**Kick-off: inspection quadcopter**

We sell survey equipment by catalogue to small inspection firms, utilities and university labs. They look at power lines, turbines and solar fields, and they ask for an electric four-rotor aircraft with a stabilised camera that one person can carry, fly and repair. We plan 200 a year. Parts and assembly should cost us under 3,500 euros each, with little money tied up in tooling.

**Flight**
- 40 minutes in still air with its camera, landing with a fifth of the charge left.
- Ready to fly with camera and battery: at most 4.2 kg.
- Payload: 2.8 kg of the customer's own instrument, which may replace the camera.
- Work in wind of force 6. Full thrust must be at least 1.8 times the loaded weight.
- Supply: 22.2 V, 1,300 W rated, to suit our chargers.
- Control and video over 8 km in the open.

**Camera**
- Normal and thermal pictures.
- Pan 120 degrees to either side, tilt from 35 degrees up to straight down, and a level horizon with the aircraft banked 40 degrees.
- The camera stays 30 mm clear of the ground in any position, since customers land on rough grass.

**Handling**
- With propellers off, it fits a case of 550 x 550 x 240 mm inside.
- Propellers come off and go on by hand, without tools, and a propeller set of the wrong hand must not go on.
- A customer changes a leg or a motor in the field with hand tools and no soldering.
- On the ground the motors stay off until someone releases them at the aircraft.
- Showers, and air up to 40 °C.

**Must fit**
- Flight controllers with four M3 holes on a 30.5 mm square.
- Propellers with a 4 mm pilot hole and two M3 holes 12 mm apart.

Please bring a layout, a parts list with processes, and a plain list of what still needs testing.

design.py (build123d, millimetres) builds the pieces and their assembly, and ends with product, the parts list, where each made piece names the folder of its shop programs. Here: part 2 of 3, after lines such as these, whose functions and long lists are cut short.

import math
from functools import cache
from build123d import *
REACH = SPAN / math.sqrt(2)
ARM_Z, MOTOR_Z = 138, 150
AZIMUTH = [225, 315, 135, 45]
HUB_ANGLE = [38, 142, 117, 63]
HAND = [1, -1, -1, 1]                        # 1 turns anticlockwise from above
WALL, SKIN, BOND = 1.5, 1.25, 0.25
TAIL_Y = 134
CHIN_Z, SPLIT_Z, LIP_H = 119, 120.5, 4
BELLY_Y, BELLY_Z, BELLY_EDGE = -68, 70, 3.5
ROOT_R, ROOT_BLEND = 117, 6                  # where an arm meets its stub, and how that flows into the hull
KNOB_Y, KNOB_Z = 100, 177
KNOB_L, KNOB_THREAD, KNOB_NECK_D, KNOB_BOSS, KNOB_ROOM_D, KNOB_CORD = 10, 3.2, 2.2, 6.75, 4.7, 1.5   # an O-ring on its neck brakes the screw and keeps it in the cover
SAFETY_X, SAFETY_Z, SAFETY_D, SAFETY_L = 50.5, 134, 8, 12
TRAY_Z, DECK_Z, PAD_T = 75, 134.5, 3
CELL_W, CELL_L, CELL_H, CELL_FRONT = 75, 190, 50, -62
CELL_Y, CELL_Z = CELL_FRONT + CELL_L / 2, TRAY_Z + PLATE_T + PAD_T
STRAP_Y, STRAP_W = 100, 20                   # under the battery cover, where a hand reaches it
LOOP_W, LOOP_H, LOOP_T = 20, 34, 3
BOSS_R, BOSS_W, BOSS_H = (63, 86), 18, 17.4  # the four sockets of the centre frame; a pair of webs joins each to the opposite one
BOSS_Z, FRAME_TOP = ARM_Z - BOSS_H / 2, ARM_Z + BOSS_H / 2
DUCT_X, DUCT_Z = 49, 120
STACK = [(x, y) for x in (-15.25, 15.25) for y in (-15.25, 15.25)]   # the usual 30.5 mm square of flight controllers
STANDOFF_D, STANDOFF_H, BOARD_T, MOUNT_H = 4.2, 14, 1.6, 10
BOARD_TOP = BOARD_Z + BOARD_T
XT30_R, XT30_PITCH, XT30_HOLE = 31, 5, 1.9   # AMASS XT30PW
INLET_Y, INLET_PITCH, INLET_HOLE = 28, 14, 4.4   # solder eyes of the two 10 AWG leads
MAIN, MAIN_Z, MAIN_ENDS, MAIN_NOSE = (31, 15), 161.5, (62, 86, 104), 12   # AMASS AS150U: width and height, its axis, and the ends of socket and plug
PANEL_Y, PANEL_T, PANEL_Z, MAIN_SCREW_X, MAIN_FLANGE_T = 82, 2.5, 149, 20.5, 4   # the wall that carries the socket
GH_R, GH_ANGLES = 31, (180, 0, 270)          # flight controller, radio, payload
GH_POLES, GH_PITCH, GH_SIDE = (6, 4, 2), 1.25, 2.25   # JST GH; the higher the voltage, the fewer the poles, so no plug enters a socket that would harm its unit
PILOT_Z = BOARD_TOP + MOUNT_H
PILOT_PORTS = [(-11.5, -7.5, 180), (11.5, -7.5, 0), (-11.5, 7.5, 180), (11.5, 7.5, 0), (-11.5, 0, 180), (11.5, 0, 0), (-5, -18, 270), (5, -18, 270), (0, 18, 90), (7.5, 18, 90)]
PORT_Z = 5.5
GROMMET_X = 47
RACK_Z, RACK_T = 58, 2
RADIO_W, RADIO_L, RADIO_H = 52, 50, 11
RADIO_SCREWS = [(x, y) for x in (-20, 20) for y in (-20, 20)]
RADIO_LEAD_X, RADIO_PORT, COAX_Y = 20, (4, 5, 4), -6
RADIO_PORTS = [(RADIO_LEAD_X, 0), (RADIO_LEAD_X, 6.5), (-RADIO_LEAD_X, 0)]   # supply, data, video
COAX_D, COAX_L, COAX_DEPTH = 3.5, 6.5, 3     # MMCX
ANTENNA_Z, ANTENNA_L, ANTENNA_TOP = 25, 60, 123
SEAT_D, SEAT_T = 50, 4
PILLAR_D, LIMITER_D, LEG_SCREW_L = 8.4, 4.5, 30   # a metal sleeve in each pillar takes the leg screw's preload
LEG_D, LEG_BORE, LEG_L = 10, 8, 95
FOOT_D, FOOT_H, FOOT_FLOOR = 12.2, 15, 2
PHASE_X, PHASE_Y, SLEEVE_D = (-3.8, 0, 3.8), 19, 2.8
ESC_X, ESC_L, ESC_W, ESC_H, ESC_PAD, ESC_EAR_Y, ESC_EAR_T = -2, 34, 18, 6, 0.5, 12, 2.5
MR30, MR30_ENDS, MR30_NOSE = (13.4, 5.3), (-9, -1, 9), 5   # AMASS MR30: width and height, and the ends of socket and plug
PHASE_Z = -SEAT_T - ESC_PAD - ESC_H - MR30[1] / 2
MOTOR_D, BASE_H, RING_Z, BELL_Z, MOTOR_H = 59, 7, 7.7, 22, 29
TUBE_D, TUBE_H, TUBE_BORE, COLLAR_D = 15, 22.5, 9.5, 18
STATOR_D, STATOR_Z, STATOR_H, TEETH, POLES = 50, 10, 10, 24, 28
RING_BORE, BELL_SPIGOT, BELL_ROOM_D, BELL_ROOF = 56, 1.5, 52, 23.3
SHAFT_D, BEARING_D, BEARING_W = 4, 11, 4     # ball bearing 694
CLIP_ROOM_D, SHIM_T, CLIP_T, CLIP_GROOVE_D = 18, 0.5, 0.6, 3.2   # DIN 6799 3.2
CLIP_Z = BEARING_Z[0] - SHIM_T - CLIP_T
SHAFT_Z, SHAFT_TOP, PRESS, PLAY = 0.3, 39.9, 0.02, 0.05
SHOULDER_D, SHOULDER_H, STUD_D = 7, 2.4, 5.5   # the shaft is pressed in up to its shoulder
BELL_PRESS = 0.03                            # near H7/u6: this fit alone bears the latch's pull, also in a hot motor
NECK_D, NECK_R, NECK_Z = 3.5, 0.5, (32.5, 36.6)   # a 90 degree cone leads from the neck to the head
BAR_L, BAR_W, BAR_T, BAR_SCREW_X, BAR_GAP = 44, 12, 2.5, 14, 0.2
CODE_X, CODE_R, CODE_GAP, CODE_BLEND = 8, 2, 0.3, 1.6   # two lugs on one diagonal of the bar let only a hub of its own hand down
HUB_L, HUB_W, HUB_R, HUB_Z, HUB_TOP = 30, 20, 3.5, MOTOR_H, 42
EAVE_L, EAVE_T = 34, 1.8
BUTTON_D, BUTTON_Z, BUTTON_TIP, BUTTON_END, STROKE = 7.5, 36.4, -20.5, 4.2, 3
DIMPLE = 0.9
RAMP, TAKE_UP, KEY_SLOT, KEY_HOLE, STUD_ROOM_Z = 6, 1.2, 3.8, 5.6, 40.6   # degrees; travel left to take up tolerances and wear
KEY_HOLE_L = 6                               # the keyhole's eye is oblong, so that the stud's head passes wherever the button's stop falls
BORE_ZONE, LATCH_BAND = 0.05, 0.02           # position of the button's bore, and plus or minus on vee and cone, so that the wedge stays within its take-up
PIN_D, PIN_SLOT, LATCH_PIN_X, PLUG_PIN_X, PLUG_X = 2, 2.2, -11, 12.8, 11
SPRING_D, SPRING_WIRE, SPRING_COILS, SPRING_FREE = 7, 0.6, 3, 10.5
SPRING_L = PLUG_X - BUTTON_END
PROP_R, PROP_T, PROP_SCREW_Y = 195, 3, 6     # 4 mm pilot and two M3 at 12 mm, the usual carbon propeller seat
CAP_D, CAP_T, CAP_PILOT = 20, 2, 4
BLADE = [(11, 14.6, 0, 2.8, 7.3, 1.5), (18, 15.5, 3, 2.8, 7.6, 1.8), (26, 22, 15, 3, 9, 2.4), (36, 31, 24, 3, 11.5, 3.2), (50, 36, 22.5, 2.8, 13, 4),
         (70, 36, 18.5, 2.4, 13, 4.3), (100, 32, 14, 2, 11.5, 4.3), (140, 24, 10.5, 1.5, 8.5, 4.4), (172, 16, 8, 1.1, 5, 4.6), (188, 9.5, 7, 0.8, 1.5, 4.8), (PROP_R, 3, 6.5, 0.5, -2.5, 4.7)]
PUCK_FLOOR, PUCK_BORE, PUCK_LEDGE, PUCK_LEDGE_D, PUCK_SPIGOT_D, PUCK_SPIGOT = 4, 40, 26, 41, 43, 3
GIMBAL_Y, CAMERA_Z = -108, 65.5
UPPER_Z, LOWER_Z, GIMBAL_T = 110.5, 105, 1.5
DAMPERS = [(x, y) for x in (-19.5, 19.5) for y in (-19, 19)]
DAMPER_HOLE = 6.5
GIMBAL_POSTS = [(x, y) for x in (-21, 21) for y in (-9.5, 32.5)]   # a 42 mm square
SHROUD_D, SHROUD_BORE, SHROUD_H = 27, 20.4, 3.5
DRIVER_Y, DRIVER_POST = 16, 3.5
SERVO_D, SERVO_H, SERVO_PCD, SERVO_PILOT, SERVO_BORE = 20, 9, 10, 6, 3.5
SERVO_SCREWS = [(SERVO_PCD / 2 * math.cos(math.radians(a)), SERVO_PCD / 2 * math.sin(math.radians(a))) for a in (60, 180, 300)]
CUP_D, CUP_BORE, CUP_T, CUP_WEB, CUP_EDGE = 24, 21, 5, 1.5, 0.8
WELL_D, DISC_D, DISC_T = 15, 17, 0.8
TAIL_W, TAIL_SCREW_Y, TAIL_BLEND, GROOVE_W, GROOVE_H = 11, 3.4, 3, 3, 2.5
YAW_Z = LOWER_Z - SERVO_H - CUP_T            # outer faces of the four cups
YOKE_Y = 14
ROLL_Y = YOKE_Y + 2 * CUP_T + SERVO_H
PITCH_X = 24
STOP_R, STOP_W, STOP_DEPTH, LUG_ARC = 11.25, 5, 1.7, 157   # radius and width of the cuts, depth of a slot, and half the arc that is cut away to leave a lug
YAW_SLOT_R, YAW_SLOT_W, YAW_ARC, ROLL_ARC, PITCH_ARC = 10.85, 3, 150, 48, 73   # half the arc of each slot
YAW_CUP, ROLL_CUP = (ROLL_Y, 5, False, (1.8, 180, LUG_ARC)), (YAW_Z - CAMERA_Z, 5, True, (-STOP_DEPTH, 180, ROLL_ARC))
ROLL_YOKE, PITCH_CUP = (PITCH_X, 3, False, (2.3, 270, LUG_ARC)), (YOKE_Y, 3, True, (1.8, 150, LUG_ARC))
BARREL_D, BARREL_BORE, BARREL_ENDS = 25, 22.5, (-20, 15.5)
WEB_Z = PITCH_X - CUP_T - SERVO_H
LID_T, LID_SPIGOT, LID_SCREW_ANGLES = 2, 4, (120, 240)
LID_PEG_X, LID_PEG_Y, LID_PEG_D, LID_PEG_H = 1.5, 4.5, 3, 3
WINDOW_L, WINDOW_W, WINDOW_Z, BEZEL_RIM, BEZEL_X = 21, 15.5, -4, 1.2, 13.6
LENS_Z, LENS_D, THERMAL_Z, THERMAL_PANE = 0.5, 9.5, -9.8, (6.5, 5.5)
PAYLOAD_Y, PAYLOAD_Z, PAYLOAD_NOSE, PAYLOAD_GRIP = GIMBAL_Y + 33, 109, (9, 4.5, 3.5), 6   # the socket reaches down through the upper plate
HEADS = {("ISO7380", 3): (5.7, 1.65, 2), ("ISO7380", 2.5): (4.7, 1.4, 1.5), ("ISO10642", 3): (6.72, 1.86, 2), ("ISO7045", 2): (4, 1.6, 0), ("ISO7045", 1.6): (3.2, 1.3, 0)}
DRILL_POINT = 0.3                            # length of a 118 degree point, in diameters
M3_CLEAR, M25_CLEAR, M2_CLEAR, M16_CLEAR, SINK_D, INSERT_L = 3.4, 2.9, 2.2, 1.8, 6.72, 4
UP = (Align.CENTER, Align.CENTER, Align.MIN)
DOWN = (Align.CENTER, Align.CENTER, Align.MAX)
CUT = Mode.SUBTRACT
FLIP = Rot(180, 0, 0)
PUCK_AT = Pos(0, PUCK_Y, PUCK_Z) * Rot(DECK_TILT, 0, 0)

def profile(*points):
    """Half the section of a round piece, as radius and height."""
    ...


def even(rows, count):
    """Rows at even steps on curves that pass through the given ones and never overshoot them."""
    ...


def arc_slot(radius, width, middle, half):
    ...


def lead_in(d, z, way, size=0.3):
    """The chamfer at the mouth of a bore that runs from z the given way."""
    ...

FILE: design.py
# journal, seat of the bell, shoulder, stud
SHAFT_STEPS = [(SHAFT_D, SHAFT_Z, BELL_ROOF), (SHAFT_D + BELL_PRESS, BELL_ROOF, MOTOR_H), (SHOULDER_D - PLAY, MOTOR_H, MOTOR_H + SHOULDER_H), (STUD_D - PLAY, MOTOR_H + SHOULDER_H, SHAFT_TOP)]
CLIP_GROOVE = (CLIP_GROOVE_D, CLIP_Z, CLIP_Z + CLIP_T + 0.1)
SHAFT_CHAMFERS, CENTRE_HOLE = (0.3, 0.5), 1
CONE_Z = NECK_Z[1] - NECK_D / 2              # apex of the cone under the head


def neck():
    """What is turned out under the stud's head, as radius and height."""
    with BuildSketch() as groove:
        Polygon((NECK_D / 2, NECK_Z[0]), (STUD_D, NECK_Z[0]), (STUD_D, CONE_Z + STUD_D), (NECK_D / 2, NECK_Z[1]), align=None)
        fillet(groove.vertices().group_by(Axis.X)[0], NECK_R)
    return groove.sketch


def make_motor_shaft():
    """Its head is the stud that the hub latches under"""
    d, z0, z1 = CLIP_GROOVE
    with BuildPart() as shaft:
        for step, low, high in SHAFT_STEPS:
            with Locations((0, 0, low)):
                Cylinder(step / 2, high - low, align=UP)
        for end, size in zip((0, -1), SHAFT_CHAMFERS):
            chamfer(shaft.faces().sort_by(Axis.Z)[end].edges(), size)
        revolve(profile((d / 2, z0), (SHAFT_D, z0), (SHAFT_D, z1), (d / 2, z1)), mode=CUT)
        revolve(Plane.XZ * neck(), mode=CUT)
        with Locations((0, 0, SHAFT_Z)):
            Cone(CENTRE_HOLE * math.tan(math.radians(30)), 0, CENTRE_HOLE, align=UP, mode=CUT)
    return shaft.part


def coded_bar(hand, width, lug):
    """The outline of a bar, or of its room in the hub."""
    with BuildSketch() as outline:
        SlotOverall(BAR_L, width)
        with Locations(*[(side * CODE_X, side * hand * BAR_W / 2) for side in (-1, 1)]):
            Circle(lug)
        fillet([v for v in outline.vertices() if abs(abs(v.X) - CODE_X) < lug + 0.1 and abs(abs(v.Y) - width / 2) < 0.01], CODE_BLEND)
    return outline.sketch


def make_hub_bar():
    """For a rotor that turns anticlockwise."""
    with BuildPart() as bar:
        extrude(coded_bar(1, BAR_W - 2 * PLAY, CODE_R), amount=BAR_T)
        Cylinder(SHOULDER_D / 2, BAR_T, align=UP, mode=CUT)
        with Locations((-BAR_SCREW_X, 0, BAR_T), (BAR_SCREW_X, 0, BAR_T)):
            CounterSinkHole(M3_CLEAR / 2, SINK_D / 2, BAR_T, 90)
    return bar.part


def make_hub_bar_cw():
    return mirror(make_hub_bar(), Plane.XZ)


HUB_THREAD = 8.5                             # drilled depth for the propeller screws
HUB_ROOF = MOTOR_H + BAR_T + BAR_GAP


def latch_slot():
    with BuildSketch(Plane.XZ) as slot:
        with Locations((LATCH_PIN_X + (STROKE - TAKE_UP) / 2, BUTTON_Z)):
            SlotOverall(STROKE + TAKE_UP + PIN_D, PIN_SLOT)
    return slot.sketch


def make_hub():
    """For a propeller that turns anticlockwise."""
    with BuildPart() as hub:
        with BuildSketch(Plane.XY.offset(HUB_Z)):
            RectangleRounded(HUB_L, HUB_W, HUB_R)
        extrude(amount=HUB_TOP - HUB_Z)
        with BuildSketch(Plane.XY.offset(HUB_TOP)):
            RectangleRounded(EAVE_L, HUB_W, HUB_R)
        extrude(amount=-EAVE_T)
        extrude(coded_bar(1, BAR_W, CODE_R + CODE_GAP), amount=HUB_ROOF, mode=CUT)
        Cylinder(STUD_D / 2, STUD_ROOM_Z, align=UP, mode=CUT)
        Cylinder(SHAFT_D / 2, HUB_TOP, align=UP, mode=CUT)
        revolve(lead_in(STUD_D, HUB_ROOF, 1), mode=CUT)
        revolve(lead_in(SHAFT_D, HUB_TOP, -1), mode=CUT)
        with Locations((0, 0, BUTTON_Z)):
            Cylinder(BUTTON_D / 2, EAVE_L, rotation=(0, 90, 0), mode=CUT)
        extrude(latch_slot(), amount=HUB_W, both=True, mode=CUT)
        with Locations((PLUG_PIN_X, 0, BUTTON_Z)):
            Cylinder(PIN_D / 2, 2 * HUB_W, rotation=(90, 0, 0), mode=CUT)
        with Locations((0, -PROP_SCREW_Y, HUB_TOP), (0, PROP_SCREW_Y, HUB_TOP)):
            Cylinder(1.5, HUB_THREAD - 2, align=DOWN, mode=CUT)
            Cylinder(1.25, HUB_THREAD, align=DOWN, mode=CUT)
    return hub.part


def make_hub_cw():
    return mirror(make_hub(), Plane.XZ)


def ramp(z):
    """The bottom of the button's vee, so far along it from the stud."""
    return Vector(BUTTON_Z - CONE_Z - z * math.tan(math.radians(RAMP)), 0, z)


def make_hub_button():
    """Along z, with the vee of its ramp open toward -x; the stud's cone bears on a line of each flank."""
    r, rise, ends = (BUTTON_D - PLAY) / 2, math.tan(math.radians(RAMP)), (ramp(-STROKE), ramp(TAKE_UP))
    flanks = [ends[0] + Vector(-1, side * math.sqrt(1 - rise ** 2), rise) * BUTTON_D for side in (-1, 1)]
    with BuildPart() as button:
        revolve(profile((0, BUTTON_TIP + DIMPLE), (DIMPLE, BUTTON_TIP), (r - 0.5, BUTTON_TIP), (r, BUTTON_TIP + 0.5), (r, BUTTON_END - 0.3), (r - 0.3, BUTTON_END), (0, BUTTON_END)))
        with BuildSketch(Plane.YZ):
            with Locations((0, (TAKE_UP - STROKE) / 2)):
                SlotCenterToCenter(STROKE + TAKE_UP, KEY_SLOT, rotation=90)
            with Locations((0, -STROKE)):
                SlotOverall(KEY_HOLE_L, KEY_HOLE, rotation=90)
        extrude(amount=BUTTON_D, both=True, mode=CUT)
        extrude(Face(Wire.make_polygon([ends[0], *flanks])), amount=(ends[1] - ends[0]).length, dir=(ends[1] - ends[0]).normalized(), mode=CUT)
        with Locations(*[Pos(end) * Rot(0, -90, 0) for end in ends]):
            Cone(0, BUTTON_D, BUTTON_D, align=UP, mode=CUT)
        with Locations((0, 0, LATCH_PIN_X)):
            Cylinder(PIN_D / 2, BUTTON_D, rotation=(90, 0, 0), mode=CUT)
    return button.part


def latch_tolerances():
    """Any hub latches on any motor: its bore is held from its feet, the vee from the button's round, and the neck, ground in one with its cone, from under the shaft's shoulder."""
    r = (KEY_SLOT + STUD_D) / 4                # where cone and vee bear on each other
    hub = {"datums": [[0, (BAR_W + HUB_W) / 4, HUB_Z], [0, STUD_D / 2, NECK_Z[0]]], "features": [{"at": [HUB_L / 4, BUTTON_D / 2, BUTTON_Z], "size": "H7", "position": BORE_ZONE}]}
    return {**{f"{colour} {name}": hub for colour in ("Red", "Black") for name in ("hub", "hub CW")},
            "Hub button": {"datums": [[(BUTTON_D - PLAY) / 2, 0, BUTTON_TIP / 2]], "features": [{"at": [ramp(0).X - r, side * r, 0], "place": LATCH_BAND} for side in (-1, 1)]},
            "Motor shaft": {"datums": [[r, 0, MOTOR_H], [SHAFT_D / 2, 0, STATOR_Z]], "features": [{"at": [r, 0, NECK_Z[0]], "place": LATCH_BAND}]}}


def make_hub_plug():
    """Seats the spring and balances the button"""
    with BuildPart() as plug:
        with Locations((0, 0, PLUG_X)):
            Cylinder((BUTTON_D - PLAY) / 2, HUB_L / 2 - PLUG_X, align=UP)
        chamfer(plug.edges().filter_by(GeomType.CIRCLE), 0.3)
        with Locations((0, 0, PLUG_PIN_X)):
            Cylinder(PIN_D / 2, BUTTON_D, rotation=(90, 0, 0), mode=CUT)
    return plug.part


def make_hub_spring():
    return tube(SPRING_D, SPRING_D - 2 * SPRING_WIRE, SPRING_L)


def make_prop_cap():
    r, pilot = CAP_D / 2, (SHAFT_D - PLAY) / 2
    with BuildPart() as cap:
        revolve(profile((0, -CAP_PILOT), (pilot - 0.3, -CAP_PILOT), (pilot, 0.3 - CAP_PILOT), (pilot, 0), (r, 0), (r, CAP_T - 0.5), (r - 0.5, CAP_T), (0, CAP_T)))
        with Locations((0, -PROP_SCREW_Y), (0, PROP_SCREW_Y)):
            Cylinder(M3_CLEAR / 2, 2 * CAP_T, mode=CUT)
    return cap.part


def airfoil(hand, radius, chord, twist, thick, lead, height):
    """A cambered section of a blade along y; at the root it is an oval."""
    wing = min(max((radius - 14) / 22, 0), 1)
    stations = [(1 - math.cos(k * math.pi / 8)) / 2 for k in range(9)]
    half = lambda s: thick * math.sqrt(s * (1 - s)) * (1 + wing * (0.45 - 1.05 * s))
    camber = lambda s: wing * 0.16 * chord * s * (1 - s)
    place = Plane.XZ.offset(-radius).location * Pos(-hand * lead, height) * Rot(0, 0, -hand * twist)
    return place * Face(Wire([Edge.make_spline([Vector(hand * s * chord, camber(s) + side * half(s)) for s in stations], parameters=list(range(9))) for side in (1, -1)]))


@cache
def blade(hand):
    with BuildPart() as wing:
        loft([airfoil(hand, *row) for row in even(BLADE, 24)])
    return wing.part


def make_propeller(hand):
    with BuildPart() as prop:
        with BuildSketch():
            Ellipse(9, 20)
            Rectangle(20, 2 * BLADE[0][0], mode=Mode.INTERSECT)
        extrude(amount=PROP_T)
        fillet([e for e in prop.edges() if e.geom_type != GeomType.LINE], 0.7)
        Cylinder(SHAFT_D / 2, 10, mode=CUT)
        with Locations((0, -PROP_SCREW_Y), (0, PROP_SCREW_Y)):
            Cylinder(1.55, 10, mode=CUT)
        with PolarLocations(0, 2):
            add(blade(hand))
    return prop.part


# ================================================================ gimbal
def make_gimbal_upper_plate():
    front, back = DAMPERS[0][1] - 5.5, GIMBAL_POSTS[-1][1] + 3.5
    with BuildPart() as plate:
        with BuildSketch() as outline:
            with Locations((0, (front + back) / 2)):
                RectangleRounded(50, back - front, 4)
            with Locations((0, -21)):        # open to the rear, for the plug and its leads
                RectangleRounded(25, 70, 3, align=(Align.CENTER, Align.MIN), mode=CUT)
            fillet([v for v in outline.vertices() if v.Y > back - 0.1 and abs(v.X) < 13], 3)
            with Locations(*DAMPERS):
                Circle(DAMPER_HOLE / 2, mode=CUT)
            with Locations(*GIMBAL_POSTS):
                Circle(M25_CLEAR / 2, mode=CUT)
        extrude(amount=GIMBAL_T)
    return plate.part


def lower_plate_outline():
    x, y = DAMPERS[-1]
    with BuildSketch() as outline:
        RectangleRounded(2 * x + 10.5, 2 * y + 10.5, 5.25)
        with Locations((-x - 5.25, 0), (x + 5.25, 0)):
            RectangleRounded(20, 2 * y - 11, 4.5, mode=CUT)
    return outline.sketch


def make_gimbal_lower_plate():
    with BuildPart() as plate:
        extrude(lower_plate_outline(), amount=GIMBAL_T)
        Cylinder(SHROUD_D / 2, SHROUD_H, align=DOWN)
        Cylinder(SHROUD_BORE / 2, SHROUD_H, align=DOWN, mode=CUT)
        extrude(Pos(0, 0, -SHROUD_H) * arc_slot(YAW_SLOT_R, YAW_SLOT_W, 90, YAW_ARC), amount=STOP_DEPTH, mode=CUT)
        Cylinder(SERVO_PILOT / 2, 10, mode=CUT)
        with Locations(*DAMPERS):
            Cylinder(DAMPER_HOLE / 2, 10, mode=CUT)
        with Locations(*SERVO_SCREWS, (0, -DRIVER_Y), (0, DRIVER_Y)):
            Cylinder(M2_CLEAR / 2, 10, mode=CUT)
    return plate.part


def cup_outline(tail):
    with BuildSketch() as outline:
        Circle(CUP_D / 2)
        Rectangle(tail, TAIL_W, align=(Align.MIN, Align.CENTER))
        fillet([v for v in outline.vertices() if 0 < v.X < CUP_D / 2], TAIL_BLEND)
    return outline.sketch


TAIL_THREAD = 5.5                            # drilled depth in a tail's end


def make_cup(tail, skirt, tapped, stop):
    """A link of the gimbal: its outer face on z = 0, its motor above, its tail along x."""
    step, middle, half = stop
    high = skirt + max(step, 0)
    with BuildPart() as cup:
        extrude(cup_outline(tail), amount=CUP_T)
        chamfer([e for e in cup.faces().sort_by(Axis.Z)[0].edges() if e.center().X < tail - 0.1], CUP_EDGE)
        with Locations((0, 0, CUP_T)):
            Cylinder(CUP_D / 2, high, align=UP)
            Cylinder(CUP_BORE / 2, high, align=UP, mode=CUT)
        extrude(Pos(0, 0, CUP_T + high) * arc_slot(STOP_R, STOP_W, middle, half), amount=-abs(step), mode=CUT)
        Cylinder(WELL_D / 2, CUP_T - CUP_WEB, align=UP, mode=CUT)
        Cylinder(DISC_D / 2, DISC_T, align=UP, mode=CUT)
        Cylinder(SERVO_PILOT / 2, CUP_T, align=UP, mode=CUT)
        Box(tail, GROOVE_W, GROOVE_H, align=(Align.MIN, Align.CENTER, Align.MIN), mode=CUT)
        with Locations(*SERVO_SCREWS):
            Cylinder(M2_CLEAR / 2, CUP_T, align=UP, mode=CUT)
        for y in (-TAIL_SCREW_Y, TAIL_SCREW_Y):
            if tapped:
                with Locations(Pos(tail, y, CUP_T / 2) * Rot(0, 90, 0)):
                    Cylinder(1, TAIL_THREAD - 1.2, align=DOWN, mode=CUT)
                    Cylinder(0.8, TAIL_THREAD, align=DOWN, mode=CUT)
            else:
                with Locations((tail - CUP_T / 2, y)):
                    Cylinder(M2_CLEAR / 2, CUP_T, align=UP, mode=CUT)
    return cup.part


def make_yaw_cup():
    return make_cup(*YAW_CUP)


def make_roll_cup():
    return make_cup(*ROLL_CUP)


def make_roll_yoke():
    return make_cup(*ROLL_YOKE)


def make_pitch_cup():
    return make_cup(*PITCH_CUP)


def make_cup_disc():
    with BuildPart() as disc:
        Cylinder(DISC_D / 2 - 0.2, DISC_T, align=UP)
    return disc.part


def window(more=0.0):
    with BuildSketch(Plane.YZ) as oval:
        with Locations((0, WINDOW_Z)):
            SlotOverall(WINDOW_L + 2 * more, WINDOW_W + 2 * more, rotation=90)
    return oval.sketch


LID_SCREW_Z = BARREL_ENDS[0] + LID_SPIGOT / 2
LID_THREAD = 4.5                             # drilled depth of the lid's screws


def make_camera_barrel():
    """Along z, looking toward x."""
    r, (z0, z1) = BARREL_D / 2, BARREL_ENDS
    with BuildPart() as barrel:
        revolve(profile((BARREL_BORE / 2, z0), (r, z0), (r, z1 - 0.3), (r - 0.3, z1), (CUP_BORE / 2, z1), (CUP_BORE / 2, WEB_Z), (SERVO_PILOT / 2, WEB_Z),
                        (SERVO_PILOT / 2, WEB_Z - CUP_WEB), (BARREL_BORE / 2, WEB_Z - CUP_WEB)))
        extrude(window(), amount=BARREL_D, mode=CUT)
        extrude(Pos(0, 0, z1) * arc_slot(STOP_R, STOP_W, 180, PITCH_ARC), amount=-STOP_DEPTH, mode=CUT)
        with Locations(*[(x, y, WEB_Z) for x, y in SERVO_SCREWS]):
            Cylinder(M2_CLEAR / 2, 2 * CUP_WEB, mode=CUT)
        with Locations(*[Rot(0, 0, a) * Pos(r, 0, LID_SCREW_Z) * Rot(0, 90, 0) for a in LID_SCREW_ANGLES]):
            Cylinder(M16_CLEAR / 2, 4, mode=CUT)
    return barrel.part


def make_camera_lid():
    """Of steel, to balance the pitch motor about the roll axis."""
    r, spigot, z = BARREL_D / 2, BARREL_BORE / 2 - PLAY, BARREL_ENDS[0]
    with BuildPart() as lid:
        revolve(profile((0, z - LID_T), (r - 1.5, z - LID_T), (r, z - LID_T + 1.5), (r, z), (spigot, z), (spigot, z + LID_SPIGOT - 0.3), (spigot - 0.3, z + LID_SPIGOT), (0, z + LID_SPIGOT)))
        with Locations(*[Rot(0, 0, a) * Pos(spigot, 0, LID_SCREW_Z) * Rot(0, 90, 0) for a in LID_SCREW_ANGLES]):
            Cylinder(0.8, LID_THREAD - 1.2, align=DOWN, mode=CUT)
            Cylinder(0.625, LID_THREAD, align=DOWN, mode=CUT)
        with Locations(*[(LID_PEG_X, y, z + LID_SPIGOT) for y in (-LID_PEG_Y, LID_PEG_Y)]):
            Cylinder(LID_PEG_D / 2, LID_PEG_H, align=DOWN, mode=CUT)
        with Locations(*[Pos(LID_PEG_X, y, z + LID_SPIGOT - LID_PEG_H) * FLIP for y in (-LID_PEG_Y, LID_PEG_Y)]):
            Cone(LID_PEG_D / 2, 0, DRILL_POINT * LID_PEG_D, align=UP, mode=CUT)
    return lid.part


PANE_X, PANE_T = BEZEL_X - 1.3, 0.7


def make_camera_bezel():
    with BuildPart() as bezel:
        extrude(window(BEZEL_RIM), amount=BEZEL_X)
        chamfer(bezel.faces().sort_by(Axis.X)[-1].edges(), 0.4)
        Cylinder(BARREL_D / 2, 60, mode=CUT)
        extrude(window(-BOND), amount=BEZEL_X)
        Cylinder(BARREL_BORE / 2 + BOND, 60, mode=CUT)
        extrude(Pos(BEZEL_X, 0, 0) * window(-0.2), amount=-0.5, mode=CUT)
        for ledge, depth in ((BOND, BEZEL_X - PANE_X), (-0.6, 4)):
            with BuildSketch(Plane.YZ.offset(BEZEL_X)):
                with Locations((0, LENS_Z)):
                    Circle(LENS_D / 2 + ledge)
                with Locations((0, THERMAL_Z)):
                    Rectangle(THERMAL_PANE[1] + 2 * ledge, THERMAL_PANE[0] + 2 * ledge)
            extrude(amount=-depth, mode=CUT)
    return bezel.part


def make_camera_carrier():
    """Holds both cores in line"""
    z0 = BARREL_ENDS[0] + LID_SPIGOT
    with BuildPart() as carrier:
        with Locations((0, 0, z0)):
            Cylinder(BARREL_BORE / 2 - BOND, WEB_Z - CUP_WEB - 2 - z0, align=UP)
            with Locations((LID_PEG_X, -LID_PEG_Y), (LID_PEG_X, LID_PEG_Y)):
                Cylinder(LID_PEG_D / 2 - BOND, LID_PEG_H - 0.5, align=DOWN)
        split(bisect_by=Plane.YZ.offset(4), keep=Keep.BOTTOM)
        with Locations((-3, 0, LENS_Z - 5 - BOND)):
            Box(10, 10 + 2 * BOND, 15, align=(Align.MIN, Align.CENTER, Align.MIN), mode=CUT)
        with Locations((1, 0, THERMAL_Z - 5 - BOND)):
            Box(10, 12 + 2 * BOND, 11, align=(Align.MIN, Align.CENTER, Align.MIN), mode=CUT)
        with Locations((-7.5, 0, THERMAL_Z - 2)):
            Box(12, 3, 20, align=(Align.MIN, Align.CENTER, Align.MIN), mode=CUT)
    return carrier.part


# ================================================================ bought parts
def tube(d, bore, length):
    with BuildPart() as part:
        Cylinder(d / 2, length, align=UP)
        if bore:
            Cylinder(bore / 2, length, align=UP, mode=CUT)
    return part.part


def block(x, y, z, corner=0.0):
    with BuildPart() as part:
        Box(x, y, z, align=UP)
        if corner:
            fillet(part.edges().filter_by(Axis.Z), corner)
    return part.part


@cache
def make_screw(standard, d, length):
    across, high, key = HEADS[standard, d]
    r, tip = across / 2, d * 0.12
    shank = [(0, -length), (d / 2 - tip, -length), (d / 2, tip - length)]
    top = 0 if standard == "ISO10642" else high
    with BuildPart() as screw:
        if top:
            revolve(profile(*shank, (d / 2, 0), (r, 0), (r, high * (0.15 if key else 0.45)), (r * 0.8, high * 0.7), (r * 0.45, high), (0, high)))
        else:
            revolve(profile(*shank, (d / 2, -high), (r, 0), (0, 0)))
        with BuildSketch(Plane.XY.offset(top)):
            if key:
                RegularPolygon(key / 2, 6, major_radius=False)
            else:
                Rectangle(r, d / 5)
                Rectangle(d / 5, r)
        extrude(amount=-high * 0.6, mode=CUT)
    return screw.part


def make_leg_screw():
    with BuildPart() as screw:
        add(make_screw("ISO7380", 3, LEG_SCREW_L))
        Cylinder(3.45, 0.6, align=UP)
    return screw.part


def make_o_ring(bore, cord):
    with BuildPart() as seal:
        Torus((bore + cord) / 2, cord / 2)
    return seal.part


def make_insert(d):
    with BuildPart() as insert:
        Cylinder((d + 1) / 2, INSERT_L, align=DOWN)
        Cylinder(d / 2, INSERT_L, align=DOWN, mode=CUT)
    return insert.part


def make_thumb_screw():
    with BuildPart() as screw:
        revolve(profile((0, -KNOB_L), (1.5, -KNOB_L), (1.5, KNOB_THREAD - KNOB_L), (KNOB_NECK_D / 2, KNOB_THREAD - KNOB_L), (KNOB_NECK_D / 2, 0), (2.8, 0), (3.6, 3.4), (3.2, 4), (0, 4)))
        with Locations((0, 0, 1.5)):
            with PolarLocations(3.7, 12):
                Cylinder(0.45, 3, align=UP, mode=CUT)
    return screw.part


def make_grooved_pin(grooved):
    with BuildPart() as pin:
        Cylinder(PIN_D / 2, HUB_W, align=UP)
        with Locations((0, 0, HUB_W / 2)):
            Cylinder(PIN_D / 2 + PRESS, grooved)
    return pin.part


def make_clip():
    with BuildPart() as clip:
        with BuildSketch():
            Circle(3.5)
            Circle(CLIP_GROOVE_D / 2, mode=CUT)
            Rectangle(4, 2.7, align=(Align.MIN, Align.CENTER), mode=CUT)
        extrude(amount=CLIP_T)
    return clip.part


def make_stator():
    with BuildPart() as stator:
        with BuildSketch():
            Circle(STATOR_D / 2)
            Circle(STATOR_D / 2 - 1, mode=CUT)
            with PolarLocations(STATOR_D / 2, TEETH, 180 / TEETH):
                Rectangle(4, 1.4, mode=CUT)
            Circle(14)
            with PolarLocations(19, TEETH):
                Rectangle(11, 2.2)
            Circle(TUBE_D / 2, mode=CUT)
        extrude(amount=STATOR_H)
    return stator.part


def make_winding():
    with BuildPart() as coils:
        with BuildSketch(Plane.XY.offset(-2.3)):
            with PolarLocations(0, TEETH):
                Polygon((15, -1.7), (23.6, -2.6), (23.6, 2.6), (15, 1.7), align=None)
        extrude(amount=STATOR_H + 4.6)
        with BuildSketch(Plane.XY.offset(-2.3)):
            Circle(20.5)
            Circle(17.5, mode=CUT)
        extrude(amount=1.2)
        with BuildSketch():
            with PolarLocations(19, TEETH):
                Rectangle(11, 2.2)
        extrude(amount=STATOR_H, mode=CUT)
    return coils.part


def make_magnet_ring():
    with BuildPart() as rotor:
        revolve(profile((RING_BORE / 2, RING_Z), (MOTOR_D / 2, RING_Z), (MOTOR_D / 2, BELL_Z - 0.3), (MOTOR_D / 2 - 0.3, BELL_Z), (RING_BORE / 2, BELL_Z)))
        with Locations((0, 0, STATOR_Z)):
            with PolarLocations(STATOR_D / 2 + 0.4, POLES):
                Box(3, 4.6, STATOR_H, align=(Align.MIN, Align.CENTER, Align.MIN))
    return rotor.part


def make_esc():
    """Its two ears bear on z = 0, and its phase socket opens toward +y."""
    with BuildPart() as esc:
        with Locations((ESC_X, 0, -ESC_PAD)):
            Box(ESC_L, ESC_W, ESC_H, align=DOWN)
        fillet(esc.edges().filter_by(Axis.X), 1)
        with BuildSketch():
            SlotCenterToCenter(2 * ESC_EAR_Y, 5, rotation=90)
            Rectangle(ESC_L, ESC_W - 1.5, mode=CUT)
            with Locations((0, -ESC_EAR_Y), (0, ESC_EAR_Y)):
                Circle(M2_CLEAR / 2, mode=CUT)
        extrude(amount=-ESC_EAR_T)
        with Locations(ON_ESC):
            add(make_power_connector(*MR30, *MR30_ENDS[:2], MR30_NOSE, True))
    return esc.part


def make_foot():
    with BuildPart() as foot:
        Cylinder(FOOT_D / 2, FOOT_H, align=UP)
        fillet(foot.edges().sort_by(Axis.Z)[0], 1.5)
        with Locations((0, 0, FOOT_FLOOR)):
            Cylinder(LEG_D / 2 - 0.1, FOOT_H, align=UP, mode=CUT)
    return foot.part


def make_battery():
    with BuildPart() as pack:
        Box(CELL_W, CELL_L, CELL_H, align=UP)
        fillet(pack.edges(), 3)
    return pack.part


def make_battery_loop():
    """Folded flat on the pack's end; its band runs round the pack's nose under the wrap."""
    with BuildPart() as loop:
        with BuildSketch(Plane.YZ):
            with Locations((LOOP_T / 2, 0)):
                RectangleRounded(LOOP_T, LOOP_H, 1.2)
                RectangleRounded(LOOP_T - 1.6, LOOP_H - 1.6, 0.4, mode=CUT)
        extrude(amount=LOOP_W / 2, both=True)
    return loop.part


def make_strap():
    high = CELL_Z + CELL_H - TRAY_Z
    with BuildPart() as strap:
        with BuildSketch(Plane.XZ):
            with Locations((0, high / 2)):
                RectangleRounded(CELL_W + 2, high + 2, 1.5)
                Rectangle(CELL_W, high, mode=CUT)
        extrude(amount=STRAP_W / 2, both=True)
    return strap.part


def make_soft_mount():
    with BuildPart() as mount:
        revolve(profile((0, -5.5), (1.5, -5.5), (1.5, 0), (3.5, 0), (3.5, 2), (3, 3), (3, MOUNT_H - 3), (3.5, MOUNT_H - 2), (3.5, MOUNT_H), (1.5, MOUNT_H), (1.5, MOUNT_H - 4.5), (0, MOUNT_H - 4.5)))
    return mount.part


def make_flight_controller():
    with BuildPart() as pilot:
        with BuildSketch():
            RectangleRounded(38, 38, 3)
            with Locations(*STACK):
                Circle(1.6, mode=CUT)
        extrude(amount=BOARD_T)
        with BuildSketch():
            RectangleRounded(23, 36, 1)
        extrude(amount=10)
        with Locations(*[Pos(x, y, PORT_Z) * Rot(0, 0, a) for x, y, a in PILOT_PORTS]):
            Box(6, 6, 3.5, mode=CUT)
    return pilot.part


def make_signal_plug():
    with BuildPart() as plug:
        with Locations((-3, 0, 0)):
            Box(6, 6 + PRESS, 3.5, align=(Align.MIN, Align.CENTER, Align.CENTER))
        with Locations((1.5, 0, 2)):
            Box(2.5, 3, 0.8)
    return plug.part


def make_power_connector(wide, high, start, end, nose, socket=False, pins=None):
    """Half of a pair along x, keyed by two bevelled edges; the plug has a nose, and a socket on the board has pins."""
    keyed = lambda less: [(-wide / 2 + less, less), (wide / 2 - less - high / 4, less), (wide / 2 - less, less + high / 4), (wide / 2 - less, high * 0.75 - less),
                          (wide / 2 - less - high / 4, high - less), (-wide / 2 + less, high - less)]
    with BuildPart() as half:
        with BuildSketch(Plane.YZ.offset(start)):
            Polygon(*keyed(0), align=None)
        extrude(amount=end - start)
        with BuildSketch(Plane.YZ.offset(end if socket else start)):
            Polygon(*keyed(0.7 + PRESS if socket else 0.7), align=None)
        extrude(amount=-nose, mode=CUT if socket else Mode.ADD)
        if pins:
            x, pitch, hole = pins
            with Locations((x, -pitch / 2), (x, pitch / 2)):
                Cylinder(hole / 2 - 0.15, BOARD_T + 1, align=DOWN)
    return half.part


def make_board_connector(poles):
    return block(GH_L, (poles - 1) * GH_PITCH + 2 * GH_SIDE, GH_H)

def make_battery_socket():
    with BuildPart() as socket:
        with BuildSketch(Plane.YZ.offset(PANEL_Y)):
            with Locations((0, MAIN[1] / 2)):
                RectangleRounded(2 * MAIN_SCREW_X + 8, MAIN[1], 3)
                Rectangle(MAIN[0] - 1, MAIN[1], mode=CUT)
                with GridLocations(2 * MAIN_SCREW_X, 0, 2, 1):
                    Circle(1.5, mode=CUT)
        extrude(amount=-MAIN_FLANGE_T)
        add(make_power_connector(*MAIN, *MAIN_ENDS[:2], MAIN_NOSE, True))
    return socket.part


def make_safety_switch():
    with BuildPart() as switch:
        revolve(profile((0, -SAFETY_L), (SAFETY_D / 2, -SAFETY_L), (SAFETY_D / 2, 0), (SAFETY_D / 2 + 1, 0), (SAFETY_D / 2 + 0.6, 1), (3, 1), (3, 2), (0, 2)))
    return switch.part


def make_antenna():
    """A rigid stem brings its jack up into the pod."""
    top = ANTENNA_TOP - ANTENNA_Z
    with BuildPart() as antenna:
        Cylinder(LEG_BORE / 2 - 0.05, ANTENNA_L, align=UP)
        Cylinder(1.1, top, align=UP)
        with Locations((0, 0, top)):
            Cylinder(COAX_D / 2 + 0.6, COAX_DEPTH + 2, align=DOWN)
            Cylinder(COAX_D / 2, COAX_DEPTH, align=DOWN, mode=CUT)
    return antenna.part


def make_radio():
    with BuildPart() as radio:
        with BuildSketch():
            RectangleRounded(RADIO_W, RADIO_L, 2)
        extrude(amount=-RADIO_H)
        with Locations((0, 0, -RADIO_H)):
            with GridLocations(1, 4, 1, 11):
                Box(RADIO_W, 2, 3, align=UP, mode=CUT)
        with Locations(*RADIO_SCREWS):
            Cylinder(1.5, 6, align=DOWN, mode=CUT)
        with Locations(*RADIO_PORTS):
            Box(*RADIO_PORT, align=DOWN, mode=CUT)
        with Locations((-RADIO_LEAD_X, COAX_Y), (RADIO_LEAD_X, COAX_Y)):
            Cylinder(COAX_D / 2, COAX_DEPTH, align=DOWN, mode=CUT)
    return radio.part


def make_sma_socket():
    with BuildPart() as socket:
        with BuildSketch():
            RegularPolygon(2.5, 6, major_radius=False)
        extrude(amount=1.5)
        Cylinder(1.8, 5.5, align=UP)
    return socket.part


def make_grommet():
    with BuildPart() as grommet:
        revolve(profile((4, -1), (6, -1), (6, 0), (5, 0), (5, WALL), (6, WALL), (6, WALL + 1), (4, WALL + 1)))
    return grommet.part


def make_receiver():
    with BuildPart() as receiver:
        Cylinder(PUCK_LEDGE_D / 2 - 0.1, 1.6, align=UP)
        Box(25, 25, 7.6, align=UP)
        Box(18, 18, 11.6, align=UP)
        Box(26, 26, 10, align=DOWN)
    return receiver.part


def make_damper():
    gap, neck = UPPER_Z - LOWER_Z - GIMBAL_T, DAMPER_HOLE / 2
    with BuildPart() as damper:
        with BuildSketch(Plane.XZ):
            with Locations((neck + 0.4, 0)):
                Circle(gap / 2)
            with Locations((2, 0)):
                Rectangle(neck - 2, gap + 2 * GIMBAL_T + 3, align=(Align.MIN, Align.CENTER))
                Rectangle(2, 20, align=(Align.MAX, Align.CENTER), mode=CUT)
            with Locations(*[(2, side * (gap / 2 + GIMBAL_T + 0.75)) for side in (-1, 1)]):
                Rectangle(2.3, 1.5, align=(Align.MIN, Align.CENTER))
        revolve(axis=Axis.Z)
    return damper.part


SERVO_CASE, SERVO_THREAD = 4.4, 3.5


def make_servo_case():
    with BuildPart() as case:
        Cylinder(SERVO_D / 2, SERVO_CASE, align=UP)
        Cylinder((SERVO_PILOT - PLAY) / 2, 1, align=DOWN)
        Cylinder(2.25, SERVO_CASE, align=UP, mode=CUT)
        Cylinder(SERVO_BORE / 2 + 0.25, 4, mode=CUT)
        with Locations(*SERVO_SCREWS):
            Cylinder(1, SERVO_THREAD, align=UP, mode=CUT)
    return case.part


def make_servo_output():
    pilot, low = (SERVO_PILOT - PLAY) / 2, SERVO_H - SERVO_CASE
    with BuildPart() as output:
        revolve(profile((SERVO_BORE / 2, 0.1), (2.2, 0.1), (2.2, low), (SERVO_D / 2, low), (SERVO_D / 2, SERVO_H), (pilot, SERVO_H), (pilot, SERVO_H + 1), (SERVO_BORE / 2, SERVO_H + 1)))
        with Locations(*[(x, y, SERVO_H) for x, y in SERVO_SCREWS]):
            Cylinder(1, SERVO_THREAD, align=DOWN, mode=CUT)
    return output.part


def make_gimbal_controller():
    with BuildPart() as driver:
        with Locations((0, 0, DRIVER_POST)):
            Box(21, 38, 1.2, align=UP)
            Box(19, 26, 3.5, align=UP)
            with Locations((0, -15.5)):
                Box(10, 5, 7.5, align=UP)
        with Locations((0, -DRIVER_Y), (0, DRIVER_Y)):
            Cylinder(2, DRIVER_POST, align=UP)
            Cylinder(1, DRIVER_POST, align=UP, mode=CUT)
    return driver.part


def make_payload_socket():
    with BuildPart() as socket:
        Box(15, 9, 6, align=UP)
        Box(12, 7, SPLIT_Z - PAYLOAD_Z, align=DOWN)
        with Locations((0, 0, PAYLOAD_Z - SPLIT_Z)):
            Box(*PAYLOAD_NOSE, align=UP, mode=CUT)
    return socket.part


def make_payload_plug():
    with BuildPart() as plug:
        Box(PAYLOAD_NOSE[0] + PRESS, *PAYLOAD_NOSE[1:], align=UP)
        Box(12, 6, PAYLOAD_GRIP, align=DOWN)
    return plug.part


def make_visible_core():
    with BuildPart() as core:
        with Locations((-3, 0, 0)):
            Box(7, 10, 10, align=(Align.MIN, Align.CENTER, Align.CENTER))
        with BuildSketch(Plane.YZ.offset(4)):
            Circle(4.4)
        extrude(amount=6)
        with Locations((10, 0, 0)):
            Cone(1.5, 3.4, 2.4, rotation=(0, 90, 0), mode=CUT)
    return core.part


def make_thermal_core():
    with BuildPart() as core:
        with Locations((1, 0, 0)):
            Box(7, 12, 10, align=(Align.MIN, Align.CENTER, Align.CENTER))
        with BuildSketch(Plane.YZ.offset(8)):
            Circle(3)
        extrude(amount=2.3)
    return core.part


# ================================================================ places
PODS = [Rot(0, 0, a) * Pos(REACH, 0, 0) for a in AZIMUTH]
MOTORS = [pod * Pos(0, 0, MOTOR_Z) for pod in PODS]
ROTORS = [Pos(motor.position) * Rot(0, 0, a) for motor, a in zip(MOTORS, HUB_ANGLE)]
ALONG_X = Rot(0, 90, 0)
LATCHES = [rotor * Pos(0, 0, BUTTON_Z) * ALONG_X for rotor in ROTORS]
GIMBAL = Pos(0, GIMBAL_Y, 0)
EYE = Pos(0, GIMBAL_Y, CAMERA_Z)
YAW_AT = GIMBAL * Pos(0, 0, YAW_Z) * Rot(0, 0, 90)
ROLL_AT = EYE * Plane((0, ROLL_Y, 0), (0, 0, 1), (0, -1, 0)).location
YOKE_AT = EYE * Plane((0, YOKE_Y, 0), (1, 0, 0), (0, 1, 0)).location
PITCH_AT = EYE * Plane((PITCH_X, 0, 0), (0, 1, 0), (-1, 0, 0)).location
CAMERA_AT = EYE * Plane((0, 0, 0), (0, -1, 0), (1, 0, 0)).location
YAW_SERVO = GIMBAL * Pos(0, 0, LOWER_Z) * FLIP
SERVOS = [YAW_SERVO, ROLL_AT * Pos(0, 0, CUP_T), PITCH_AT * Pos(0, 0, CUP_T)]
OUTPUTS = [cup * Pos(0, 0, CUP_T + SERVO_H) * FLIP for cup in (YAW_AT, YOKE_AT)] + [CAMERA_AT * Pos(0, 0, WEB_Z + SERVO_H) * FLIP]
CUPS = [YAW_AT, ROLL_AT, YOKE_AT, PITCH_AT]
SERVO_FACES = [GIMBAL * Pos(0, 0, LOWER_Z + GIMBAL_T), *[cup * Pos(0, 0, CUP_T - CUP_WEB) * FLIP for cup in CUPS], CAMERA_AT * Pos(0, 0, WEB_Z - CUP_WEB) * FLIP]
ON_BOARD = [Pos(0, 0, BOARD_TOP) * Rot(0, 0, a) for a in AZIMUTH]
PORTS = [Pos(x, y, PILOT_Z + PORT_Z) * Rot(0, 0, a) for x, y, a in PILOT_PORTS]
KNOBS = [Pos(0, KNOB_Y, KNOB_Z) * Rot(0, 90 * side, 0) for side in (-1, 1)]
XT30, XT30_ENDS = (10.2, 5.2), (XT30_R - 2, XT30_R + 8, XT30_R + 20)   # AMASS housing: width and height, and the ends of socket and plug
ON_PANEL = Pos(0, 0, MAIN_Z - MAIN[1] / 2) * Rot(0, 0, 90)
ON_ESC = Pos(0, 0, PHASE_Z + SEAT_T - MR30[1] / 2) * Rot(0, 0, 90)
SEATS = [motor * Pos(0, 0, -SEAT_T) for motor in MOTORS]
GH_L, GH_H = 9, 4.4
OUTLETS = [Rot(0, 0, a) * Pos(GH_R + GH_L / 2 - 3, 0, BOARD_TOP) for a in GH_ANGLES]
CONNECTORS = ["Board connector", "Radio supply connector", "Payload supply connector"]


# ================================================================ wiring
def lead(d, colour, *way, bend=3.3):
    """A cable along straight runs with round corners; a corner is a point of the frame, or (body, point)."""
    way = [(p[0], Vector(*p[1])) if isinstance(p, tuple) and isinstance(p[0], str) else ("frame", Vector(*p)) for p in way]
    runs = [(b - a).normalized() for (_, a), (_, b) in zip(way, way[1:])]
    points = [(*way[0], runs[0])]
    for (body, corner), u, v in zip(way[1:], runs, runs[1:]):
        reach = max(bend * d * math.tan(math.radians(u.get_angle(v)) / 2), d)
        points += [(body, corner - u * reach, u), (body, corner + v * reach, v)]
    points.append((*way[-1], runs[-1]))
    points = [p for p, after in zip(points, points[1:] + [None]) if after is None or (p[1] - after[1]).length > d / 2]
    return {"d": d, "finish": f"{colour} rubber", "through": [[body, [round(c, 2) for c in p], [round(c, 3) for c in way]] for body, p, way in points]}


def at(place, x=0.0, y=0.0, z=0.0):
    return tuple((place * Pos(x, y, z)).position)


def toward(place, x, y, z):
    return [round(a - b, 3) for a, b in zip(at(place, x, y, z), at(place))]


def arm_leads(k):
    arm, (px, py, _) = Rot(0, 0, AZIMUTH[k]), PILOT_PORTS[k]
    sx, port_z = math.copysign(1, px), PILOT_Z + PORT_Z
    esc, plug_z, bend = REACH + ESC_X - ESC_L / 2, BOARD_TOP + XT30[1] / 2, 8
    supply = [lead(2.6, colour, at(arm, XT30_ENDS[2], y, plug_z), at(arm, XT30_ENDS[2] + bend, y, plug_z), at(arm, XT30_ENDS[2] + bend, y, plug_z - 2 * bend), at(arm, ROOT_R, y, plug_z - 2 * bend),
                   at(arm, esc - 40, y, ARM_Z + 3.3), at(arm, esc, y, ARM_Z + 3.3), bend=bend / 2.6) for colour, y in (("red", -XT30_PITCH / 2), ("black", XT30_PITCH / 2))]
    signal = lead(1.5, "white", at(PORTS[k], 3), (25 * sx, py, port_z), at(arm, 44, 0, plug_z + 7), at(arm, BOSS_R[0] - 5.5, 0, plug_z + 7), at(arm, BOSS_R[0] - 5.5, 0, ARM_Z + 4.8), at(arm, esc, 0, ARM_Z + 4.8))
    phases = [lead(2, colour, at(MOTORS[k], x, MR30_ENDS[2], PHASE_Z), at(MOTORS[k], x, PHASE_Y, PHASE_Z), at(MOTORS[k], x, PHASE_Y, STATOR_Z - 2.3)) for colour, x in zip(("red", "black", "blue"), PHASE_X)]
    return [*supply, signal, *phases]


def from_radio(x, y, beside, high=1.0):
    """Out of a plug on the radio, under the belly and up through a grommet."""
    z = BELLY_Z - 4
    return [(x, y, RACK_Z + high), (x, y, z), (math.copysign(GROMMET_X, x), beside, z)]


def antenna_lead(k, side, y):
    """Its loop in the pod lets the leg come down far enough to be unplugged."""
    arm, z, low, plug = Rot(0, 0, AZIMUTH[k]), ARM_Z - 4, BOSS_Z - 4, COAX_L - COAX_DEPTH
    loop = [at(PODS[k], u, v, ANTENNA_TOP + plug + 4.2) for u, v in ((-14, -7), (-4, -14), (9, -12), (13, 0), (0, 0))]
    return lead(1.2, "grey", *from_radio(side * RADIO_LEAD_X, COAX_Y, y, plug), (side * GROMMET_X, y, low), (side * GROMMET_X, -20, low), at(arm, 56.5, 0, low), at(arm, 56.5, 0, z),
                at(PODS[k], -24, 0, z), *loop, at(PODS[k], z=ANTENNA_TOP + plug))


def body_leads():
    port_z, gh_z, gh_r, top, over = PILOT_Z + PORT_Z, BOARD_TOP + GH_H / 2, GH_R + GH_L - 3, SPLIT_Z + 6, BOARD_TOP + 6
    y, x, poles, pack_y = PAYLOAD_Y, GROMMET_X, (("red", INLET_PITCH / 2), ("black", -INLET_PITCH / 2)), CELL_FRONT + CELL_L - 6
    return [
        *[lead(d, colour, (side, pack_y, CELL_Z + CELL_H), (side, pack_y, MAIN_Z), (side, MAIN_ENDS[2], MAIN_Z)) for d, colour, side in [(5, *poles[0]), (5, *poles[1]), (2, "white", 0)]],
        *[lead(5, colour, (side, MAIN_ENDS[0], MAIN_Z), (side, MAIN_ENDS[0] - 5, MAIN_Z), (side, INLET_Y, MAIN_Z + 9), (side, INLET_Y, BOARD_TOP), bend=3.05) for colour, side in poles],
        lead(2, "white", (0, MAIN_ENDS[0], MAIN_Z), (0, 45, MAIN_Z), (0, 30, port_z), at(PORTS[8], 3)),
        lead(1.3, "yellow", at(PORTS[9], 3), (PILOT_PORTS[9][0], 25, port_z), (30, 42, 163), (42, 64, over), (47, 76, 144), (SAFETY_X, 105, SAFETY_Z), (SAFETY_X, TAIL_Y - SAFETY_L, SAFETY_Z)),
        lead(1.8, "red", (-gh_r, 0, gh_z), (-43.5, 0, gh_z), (-43.5, 0, port_z - 1), (-24, 0, port_z), at(PORTS[4], 3)),
        lead(1.6, "red", *from_radio(*RADIO_PORTS[0], 0), (x, 0, gh_z), (gh_r, 0, gh_z)),
        lead(1.6, "white", *from_radio(*RADIO_PORTS[1], 2.2), (x, 2.2, over + 3), (24, 0, port_z), at(PORTS[5], 3)),
        lead(1.6, "blue", *from_radio(*RADIO_PORTS[2], 1), (-x, 1, 82), (-x - 3, 1, 100), (-x - 3, -20, DUCT_Z), (-DUCT_X, -34, DUCT_Z), (-DUCT_X, -58, DUCT_Z), (-38, y, 133), (-4, y, 133), (-4, y, top)),
        lead(1.8, "red", (0, -gh_r, gh_z), (0, -58, gh_z), (0, y, 140), (0, y, top)),
        lead(1.6, "white", at(PORTS[7], 3), (5, -27, port_z), (4, -55, over), (4, y, 140), (4, y, top)),
        lead(2, "black", at(PUCK_AT, 0, 0, PUCK_LEDGE - 10), at(PUCK_AT, 0, 0, -13), (-5, -67, 149.5), (-5, -28, port_z), at(PORTS[6], 3)),
        *[lead(1.4, colour, (side, y - 3, 107), (side, y - 8, 107), (side, y - 8, 116.4), (side + 9, y - 26, 116.4), (side, y - 39, 116.4), (side, GIMBAL_Y - 13, 116.4))
          for colour, side in (("red", -2), ("black", 0), ("white", 2))],
        antenna_lead(0, -1, -2.2), antenna_lead(1, 1, -2.2),
    ]


def gimbal_leads():
    """Through the hollow shafts and along the grooves of the cups."""
    on = lambda body, x, y, z: (body, (x, GIMBAL_Y + y, z))
    z, driver, deep = CAMERA_Z, LOWER_Z + GIMBAL_T + DRIVER_POST, GROOVE_H - 0.85
    # x and z: a strand's place across the groove; up: its layer there
    down = lambda x, up, end: [on("frame", x, up, driver), on("yaw", x, up, YAW_Z + deep + up), on("yaw", x, ROLL_Y - deep + up, YAW_Z + deep + up), on("yaw", x, ROLL_Y - deep + up, end)]
    across = lambda z, up, end: [on("roll", PITCH_X - deep - up, YOKE_Y + deep - up, z), on("roll", PITCH_X - deep - up, end, z)]
    inside = lambda x, up, z: ("camera", at(CAMERA_AT, x, -up, z))
    fine = lambda colour, *way: lead(0.6, colour, *way, bend=3.1)
    strands = [(side, up) for side in (-0.35, 0.35) for up in (-0.33, 0.33)]
    return [
        fine("black", on("frame", 2.5, 0, driver), on("frame", 2.5, 0, LOWER_Z + 1)),
        fine("black", *down(-1.05, 0, z + 2.4), on("yaw", -1.05, ROLL_Y - CUP_T + 1, z + 2.4)),
        fine("black", *down(1.05, 0, z), on("roll", 1.05, YOKE_Y + deep, z), on("roll", 5, YOKE_Y + deep, z + 1.05), *across(z + 1.05, 0, 2.4), on("roll", PITCH_X - CUP_T + 1, 2.4, z + 1.05)),
        *[fine("grey", *down(side, up, z - up), on("roll", side, YOKE_Y + deep + side, z - up), *across(z - up, -side, -side), inside(side, -up, LENS_Z + 5)) for side, up in strands],
        fine("grey", inside(-3, 0, LENS_Z), inside(-6, 0, LENS_Z), inside(-6, 0, THERMAL_Z), inside(1, 0, THERMAL_Z)),
    ]


# ================================================================ lists of the product
def of(piece, k, count=1):
    """The copies of a piece that belong to the k-th set."""
    return [f"{piece}-{k * count + i + 1}" for i in range(count)]


def tapped(d, pitch, places, z0, z1):
    return [{"male": False, "d": d, "pitch": pitch, "from": [x, y, z0], "to": [x, y, z1]} for x, y in places]


def put(copies, way=None, travel=30, **more):
    return {"put": [copies] if isinstance(copies, str) else copies, **({"from": list(way), "travel": travel} if way else {}), **more}


def coloured(piece, k):
    return f"{'Red' if k < 2 else 'Black'} {piece}-{k % 2 + 1}"


def handed(piece, k):
    """A hub or bar is keyed for its rotor's hand; those for clockwise rotors are the mirrored ones."""
    return f"{'Red' if k < 2 else 'Black'} {piece}{'' if HAND[k] > 0 else ' CW'}-1"


def propeller(k):
    return f"Propeller {'CCW' if HAND[k] > 0 else 'CW'}-{k // 2 + 1}"


ABOVE, BELOW, AFT, AHEAD, LEFT, RIGHT = (0, 0, 1), (0, 0, -1), (0, 1, 0), (0, -1, 0), (-1, 0, 0), (1, 0, 0)


def rotor_copies(k):
    return [*[f"{p}-{k + 1}" for p in ("Motor bell", "Magnet ring", "Motor shaft", "Shaft clip", "Shim", "Wave washer", "Hub plug", "Plug pin", "Hub spring")], propeller(k),
            handed("hub", k), handed("hub bar", k), coloured("cap", k), *[c for p in ("Bearing inner ring", "Bar screw", "Propeller screw") for c in of(p, k, 2)]]


def corner_joins(k):
    n = k + 1
    return [[f"Spar-{n}", "Centre frame-1", "glue"], [f"Spar-{n}", "Upper shell-1", "glue"], [f"Arm-{n}", f"Spar-{n}", "glue"], [f"Arm-{n}", "Upper shell-1", "glue"],
            [f"Motor seat-{n}", f"Arm-{n}", "glue"], *[[c, f"Arm-{n}", "glue"] for c in of("Leg sleeve", k, 3)],
            [f"Leg tube-{n}", f"Leg socket-{n}", "glue"], [f"Foot-{n}", f"Leg tube-{n}", "press"],
            [f"Thermal pad-{n}", f"Speed controller-{n}", "glue"], [f"Phase plug-{n}", f"Speed controller-{n}", "press"],
            *[[c, f"Motor base-{n}", "press"] for c in of("Lead sleeve", k, 3)],
            [f"Stator core-{n}", f"Motor base-{n}", "glue"], [f"Magnet ring-{n}", f"Motor bell-{n}", "glue"], [f"Motor shaft-{n}", f"Motor bell-{n}", "press"],
            *[[c, f"Motor base-{n}", "press"] for c in of("Bearing outer ring", k, 2)], *[[c, f"Motor shaft-{n}", "press"] for c in of("Bearing inner ring", k, 2)],
            [f"Plug pin-{n}", handed("hub", k), "press"], [f"Latch pin-{n}", f"Hub button-{n}", "press"],
            [f"Standoff-{n}", "Centre frame-1", "press"], [f"Arm socket-{n}", "Power board-1", "solder"], [f"Arm plug-{n}", f"Arm socket-{n}", "press"]]


def arm_steps(k):
    """Spars, arms and motor seats cure together in a jig that holds the four seats in one plane."""
    n, out = k + 1, toward(PODS[k], 1, 0, 0)
    return [put(f"Spar-{n}", out, 70), put(f"Arm-{n}", out, 150), put(of("Leg sleeve", k, 3), BELOW, 30), put(f"Motor seat-{n}", ABOVE, 10)]


def drive_steps(k):
    """The shaft goes into the upper bearing while a tube anvil backs its inner ring through the empty lower seat.
    The lower bearing follows under a punch that bears on both its rings, with the base held by its rim and the shaft's head backed, so no force passes the balls."""
    n, outer, inner = k + 1, of("Bearing outer ring", k, 2), of("Bearing inner ring", k, 2)
    way = lambda x, y: toward(ROTORS[k], x, y, 0)
    return [
        {"group": f"bell {n}", "steps": [put(f"Motor bell-{n}"), put(f"Motor shaft-{n}", ABOVE, 35), put(f"Magnet ring-{n}", BELOW), put(f"Wave washer-{n}", BELOW)]},
        {"group": f"motor {n}", "steps": [
            put(f"Motor base-{n}"), put(of("Lead sleeve", k, 3), BELOW, 6), put([outer[1], inner[1]], ABOVE, 10), put([f"Stator core-{n}", f"Winding-{n}"], ABOVE, 20),
            put(f"@bell {n}", ABOVE), put([outer[0], inner[0]], BELOW, 10), put(f"Shim-{n}", BELOW, 5), put(f"Shaft clip-{n}", path=[toward(ROTORS[k], -5.2, 0, 0), [0, 0, -6]]),
            put(handed("hub bar", k), ABOVE, 15), put(of("Bar screw", k, 2), ABOVE, 15)]},
        {"group": f"drive {n}", "steps": [
            put(handed("hub", k)), put(f"Hub button-{n}", way(-1, 0), 22), put(f"Latch pin-{n}", way(0, 1), 22), put(f"Hub spring-{n}", way(1, 0), 16), put(f"Hub plug-{n}", way(1, 0), 8),
            put(f"Plug pin-{n}", way(0, 1), 22), put(f"@motor {n}", BELOW, 15, aside={f"Hub button-{n}": way(STROKE, 0), f"Latch pin-{n}": way(STROKE, 0)})]},
        put(f"@drive {n}", ABOVE, 20), put(of("Motor screw", k, 4), BELOW, 40),
        {"group": f"controller {n}", "steps": [put(f"Speed controller-{n}"), put(f"Thermal pad-{n}", ABOVE, 5)]},
        put(f"@controller {n}", BELOW, 30), put(of("Speed controller screw", k, 2), BELOW, 30), put(f"Phase plug-{n}", path=[toward(PODS[k], 0, MR30_NOSE + 0.5, 0), [0, 0, -25]]),
        {"group": f"leg {n}", "steps": [put(f"Leg tube-{n}"), *([put(f"Antenna-{n}", ABOVE, 80)] if k < 2 else []), put(f"Leg socket-{n}", ABOVE, 60), put(f"Foot-{n}", BELOW, 20),
                                        *([put(f"Antenna plug-{n}", ABOVE, 5)] if k < 2 else [])]},
        put(f"@leg {n}", BELOW, 10), put(of("Leg screw", k, 3), BELOW, 35)]


def gimbal_steps():
    servo, screws = lambda n: [f"Gimbal motor case-{n}", f"Gimbal motor output-{n}"], lambda face: of("Gimbal motor screw", face, 3)
    return [
        {"group": "cores", "steps": [put("Camera lid-1"), put("Camera carrier-1", RIGHT, 6), put("Thermal core-1", AHEAD, 15), put("Visible core-1", AHEAD, 18)]},
        {"group": "yoke", "steps": [put("Roll yoke-1"), put(servo(2), AFT, 8), put("Shaft liner-2", AFT, 14), put(screws(3), AHEAD, 10), put("Cup disc-3", AHEAD, 4)]},
        {"group": "yaw unit", "steps": [put("Gimbal lower plate-1"), put(servo(1), BELOW, 8), put("Shaft liner-1", BELOW, 14), put(screws(0), ABOVE, 8), put("Gimbal controller-1", ABOVE, 8), put(of("Controller screw", 0, 2), BELOW, 10),
                                        put("Yaw cup-1", BELOW, 10), put(screws(1), BELOW, 10), put("Cup disc-1", BELOW, 4)]},
        {"group": "gimbal", "steps": [
            put("Camera barrel-1"), put(servo(3), RIGHT, 10), put("Shaft liner-3", RIGHT, 14), put(screws(5), LEFT, 35), put("@cores", LEFT, 30),
            *[put(f"Lid screw-{i + 1}", toward(CAMERA_AT * Rot(0, 0, a), 1, 0, 0), 8) for i, a in enumerate(LID_SCREW_ANGLES)],
            put("Camera bezel-1", AHEAD, 8), put(["Lens glass-1", "Thermal window-1"], AHEAD, 4), put("Pitch cup-1", RIGHT, 8), put(screws(4), RIGHT, 10), put("Cup disc-4", RIGHT, 4),
            put("@yoke", AFT, 10), put(of("Tail screw", 1, 2), AFT, 14), put("Roll cup-1", AFT, 10), put(screws(2), AFT, 10), put("Cup disc-2", AFT, 4),
            put("@yaw unit", ABOVE, 10), put(of("Tail screw", 0, 2), ABOVE, 25)]},
        put(of("Gimbal post", 0, 4), BELOW, 10), put("Gimbal upper plate-1", BELOW, 10), put(of("Gimbal screw", 0, 4), BELOW, 20),
        put(of("Damper", 0, 4), BELOW, 12), put("@gimbal", BELOW, 50), put("Payload plug-1", path=[[0, 0, -PAYLOAD_NOSE[2] - 0.3], [45, 0, 0]])]
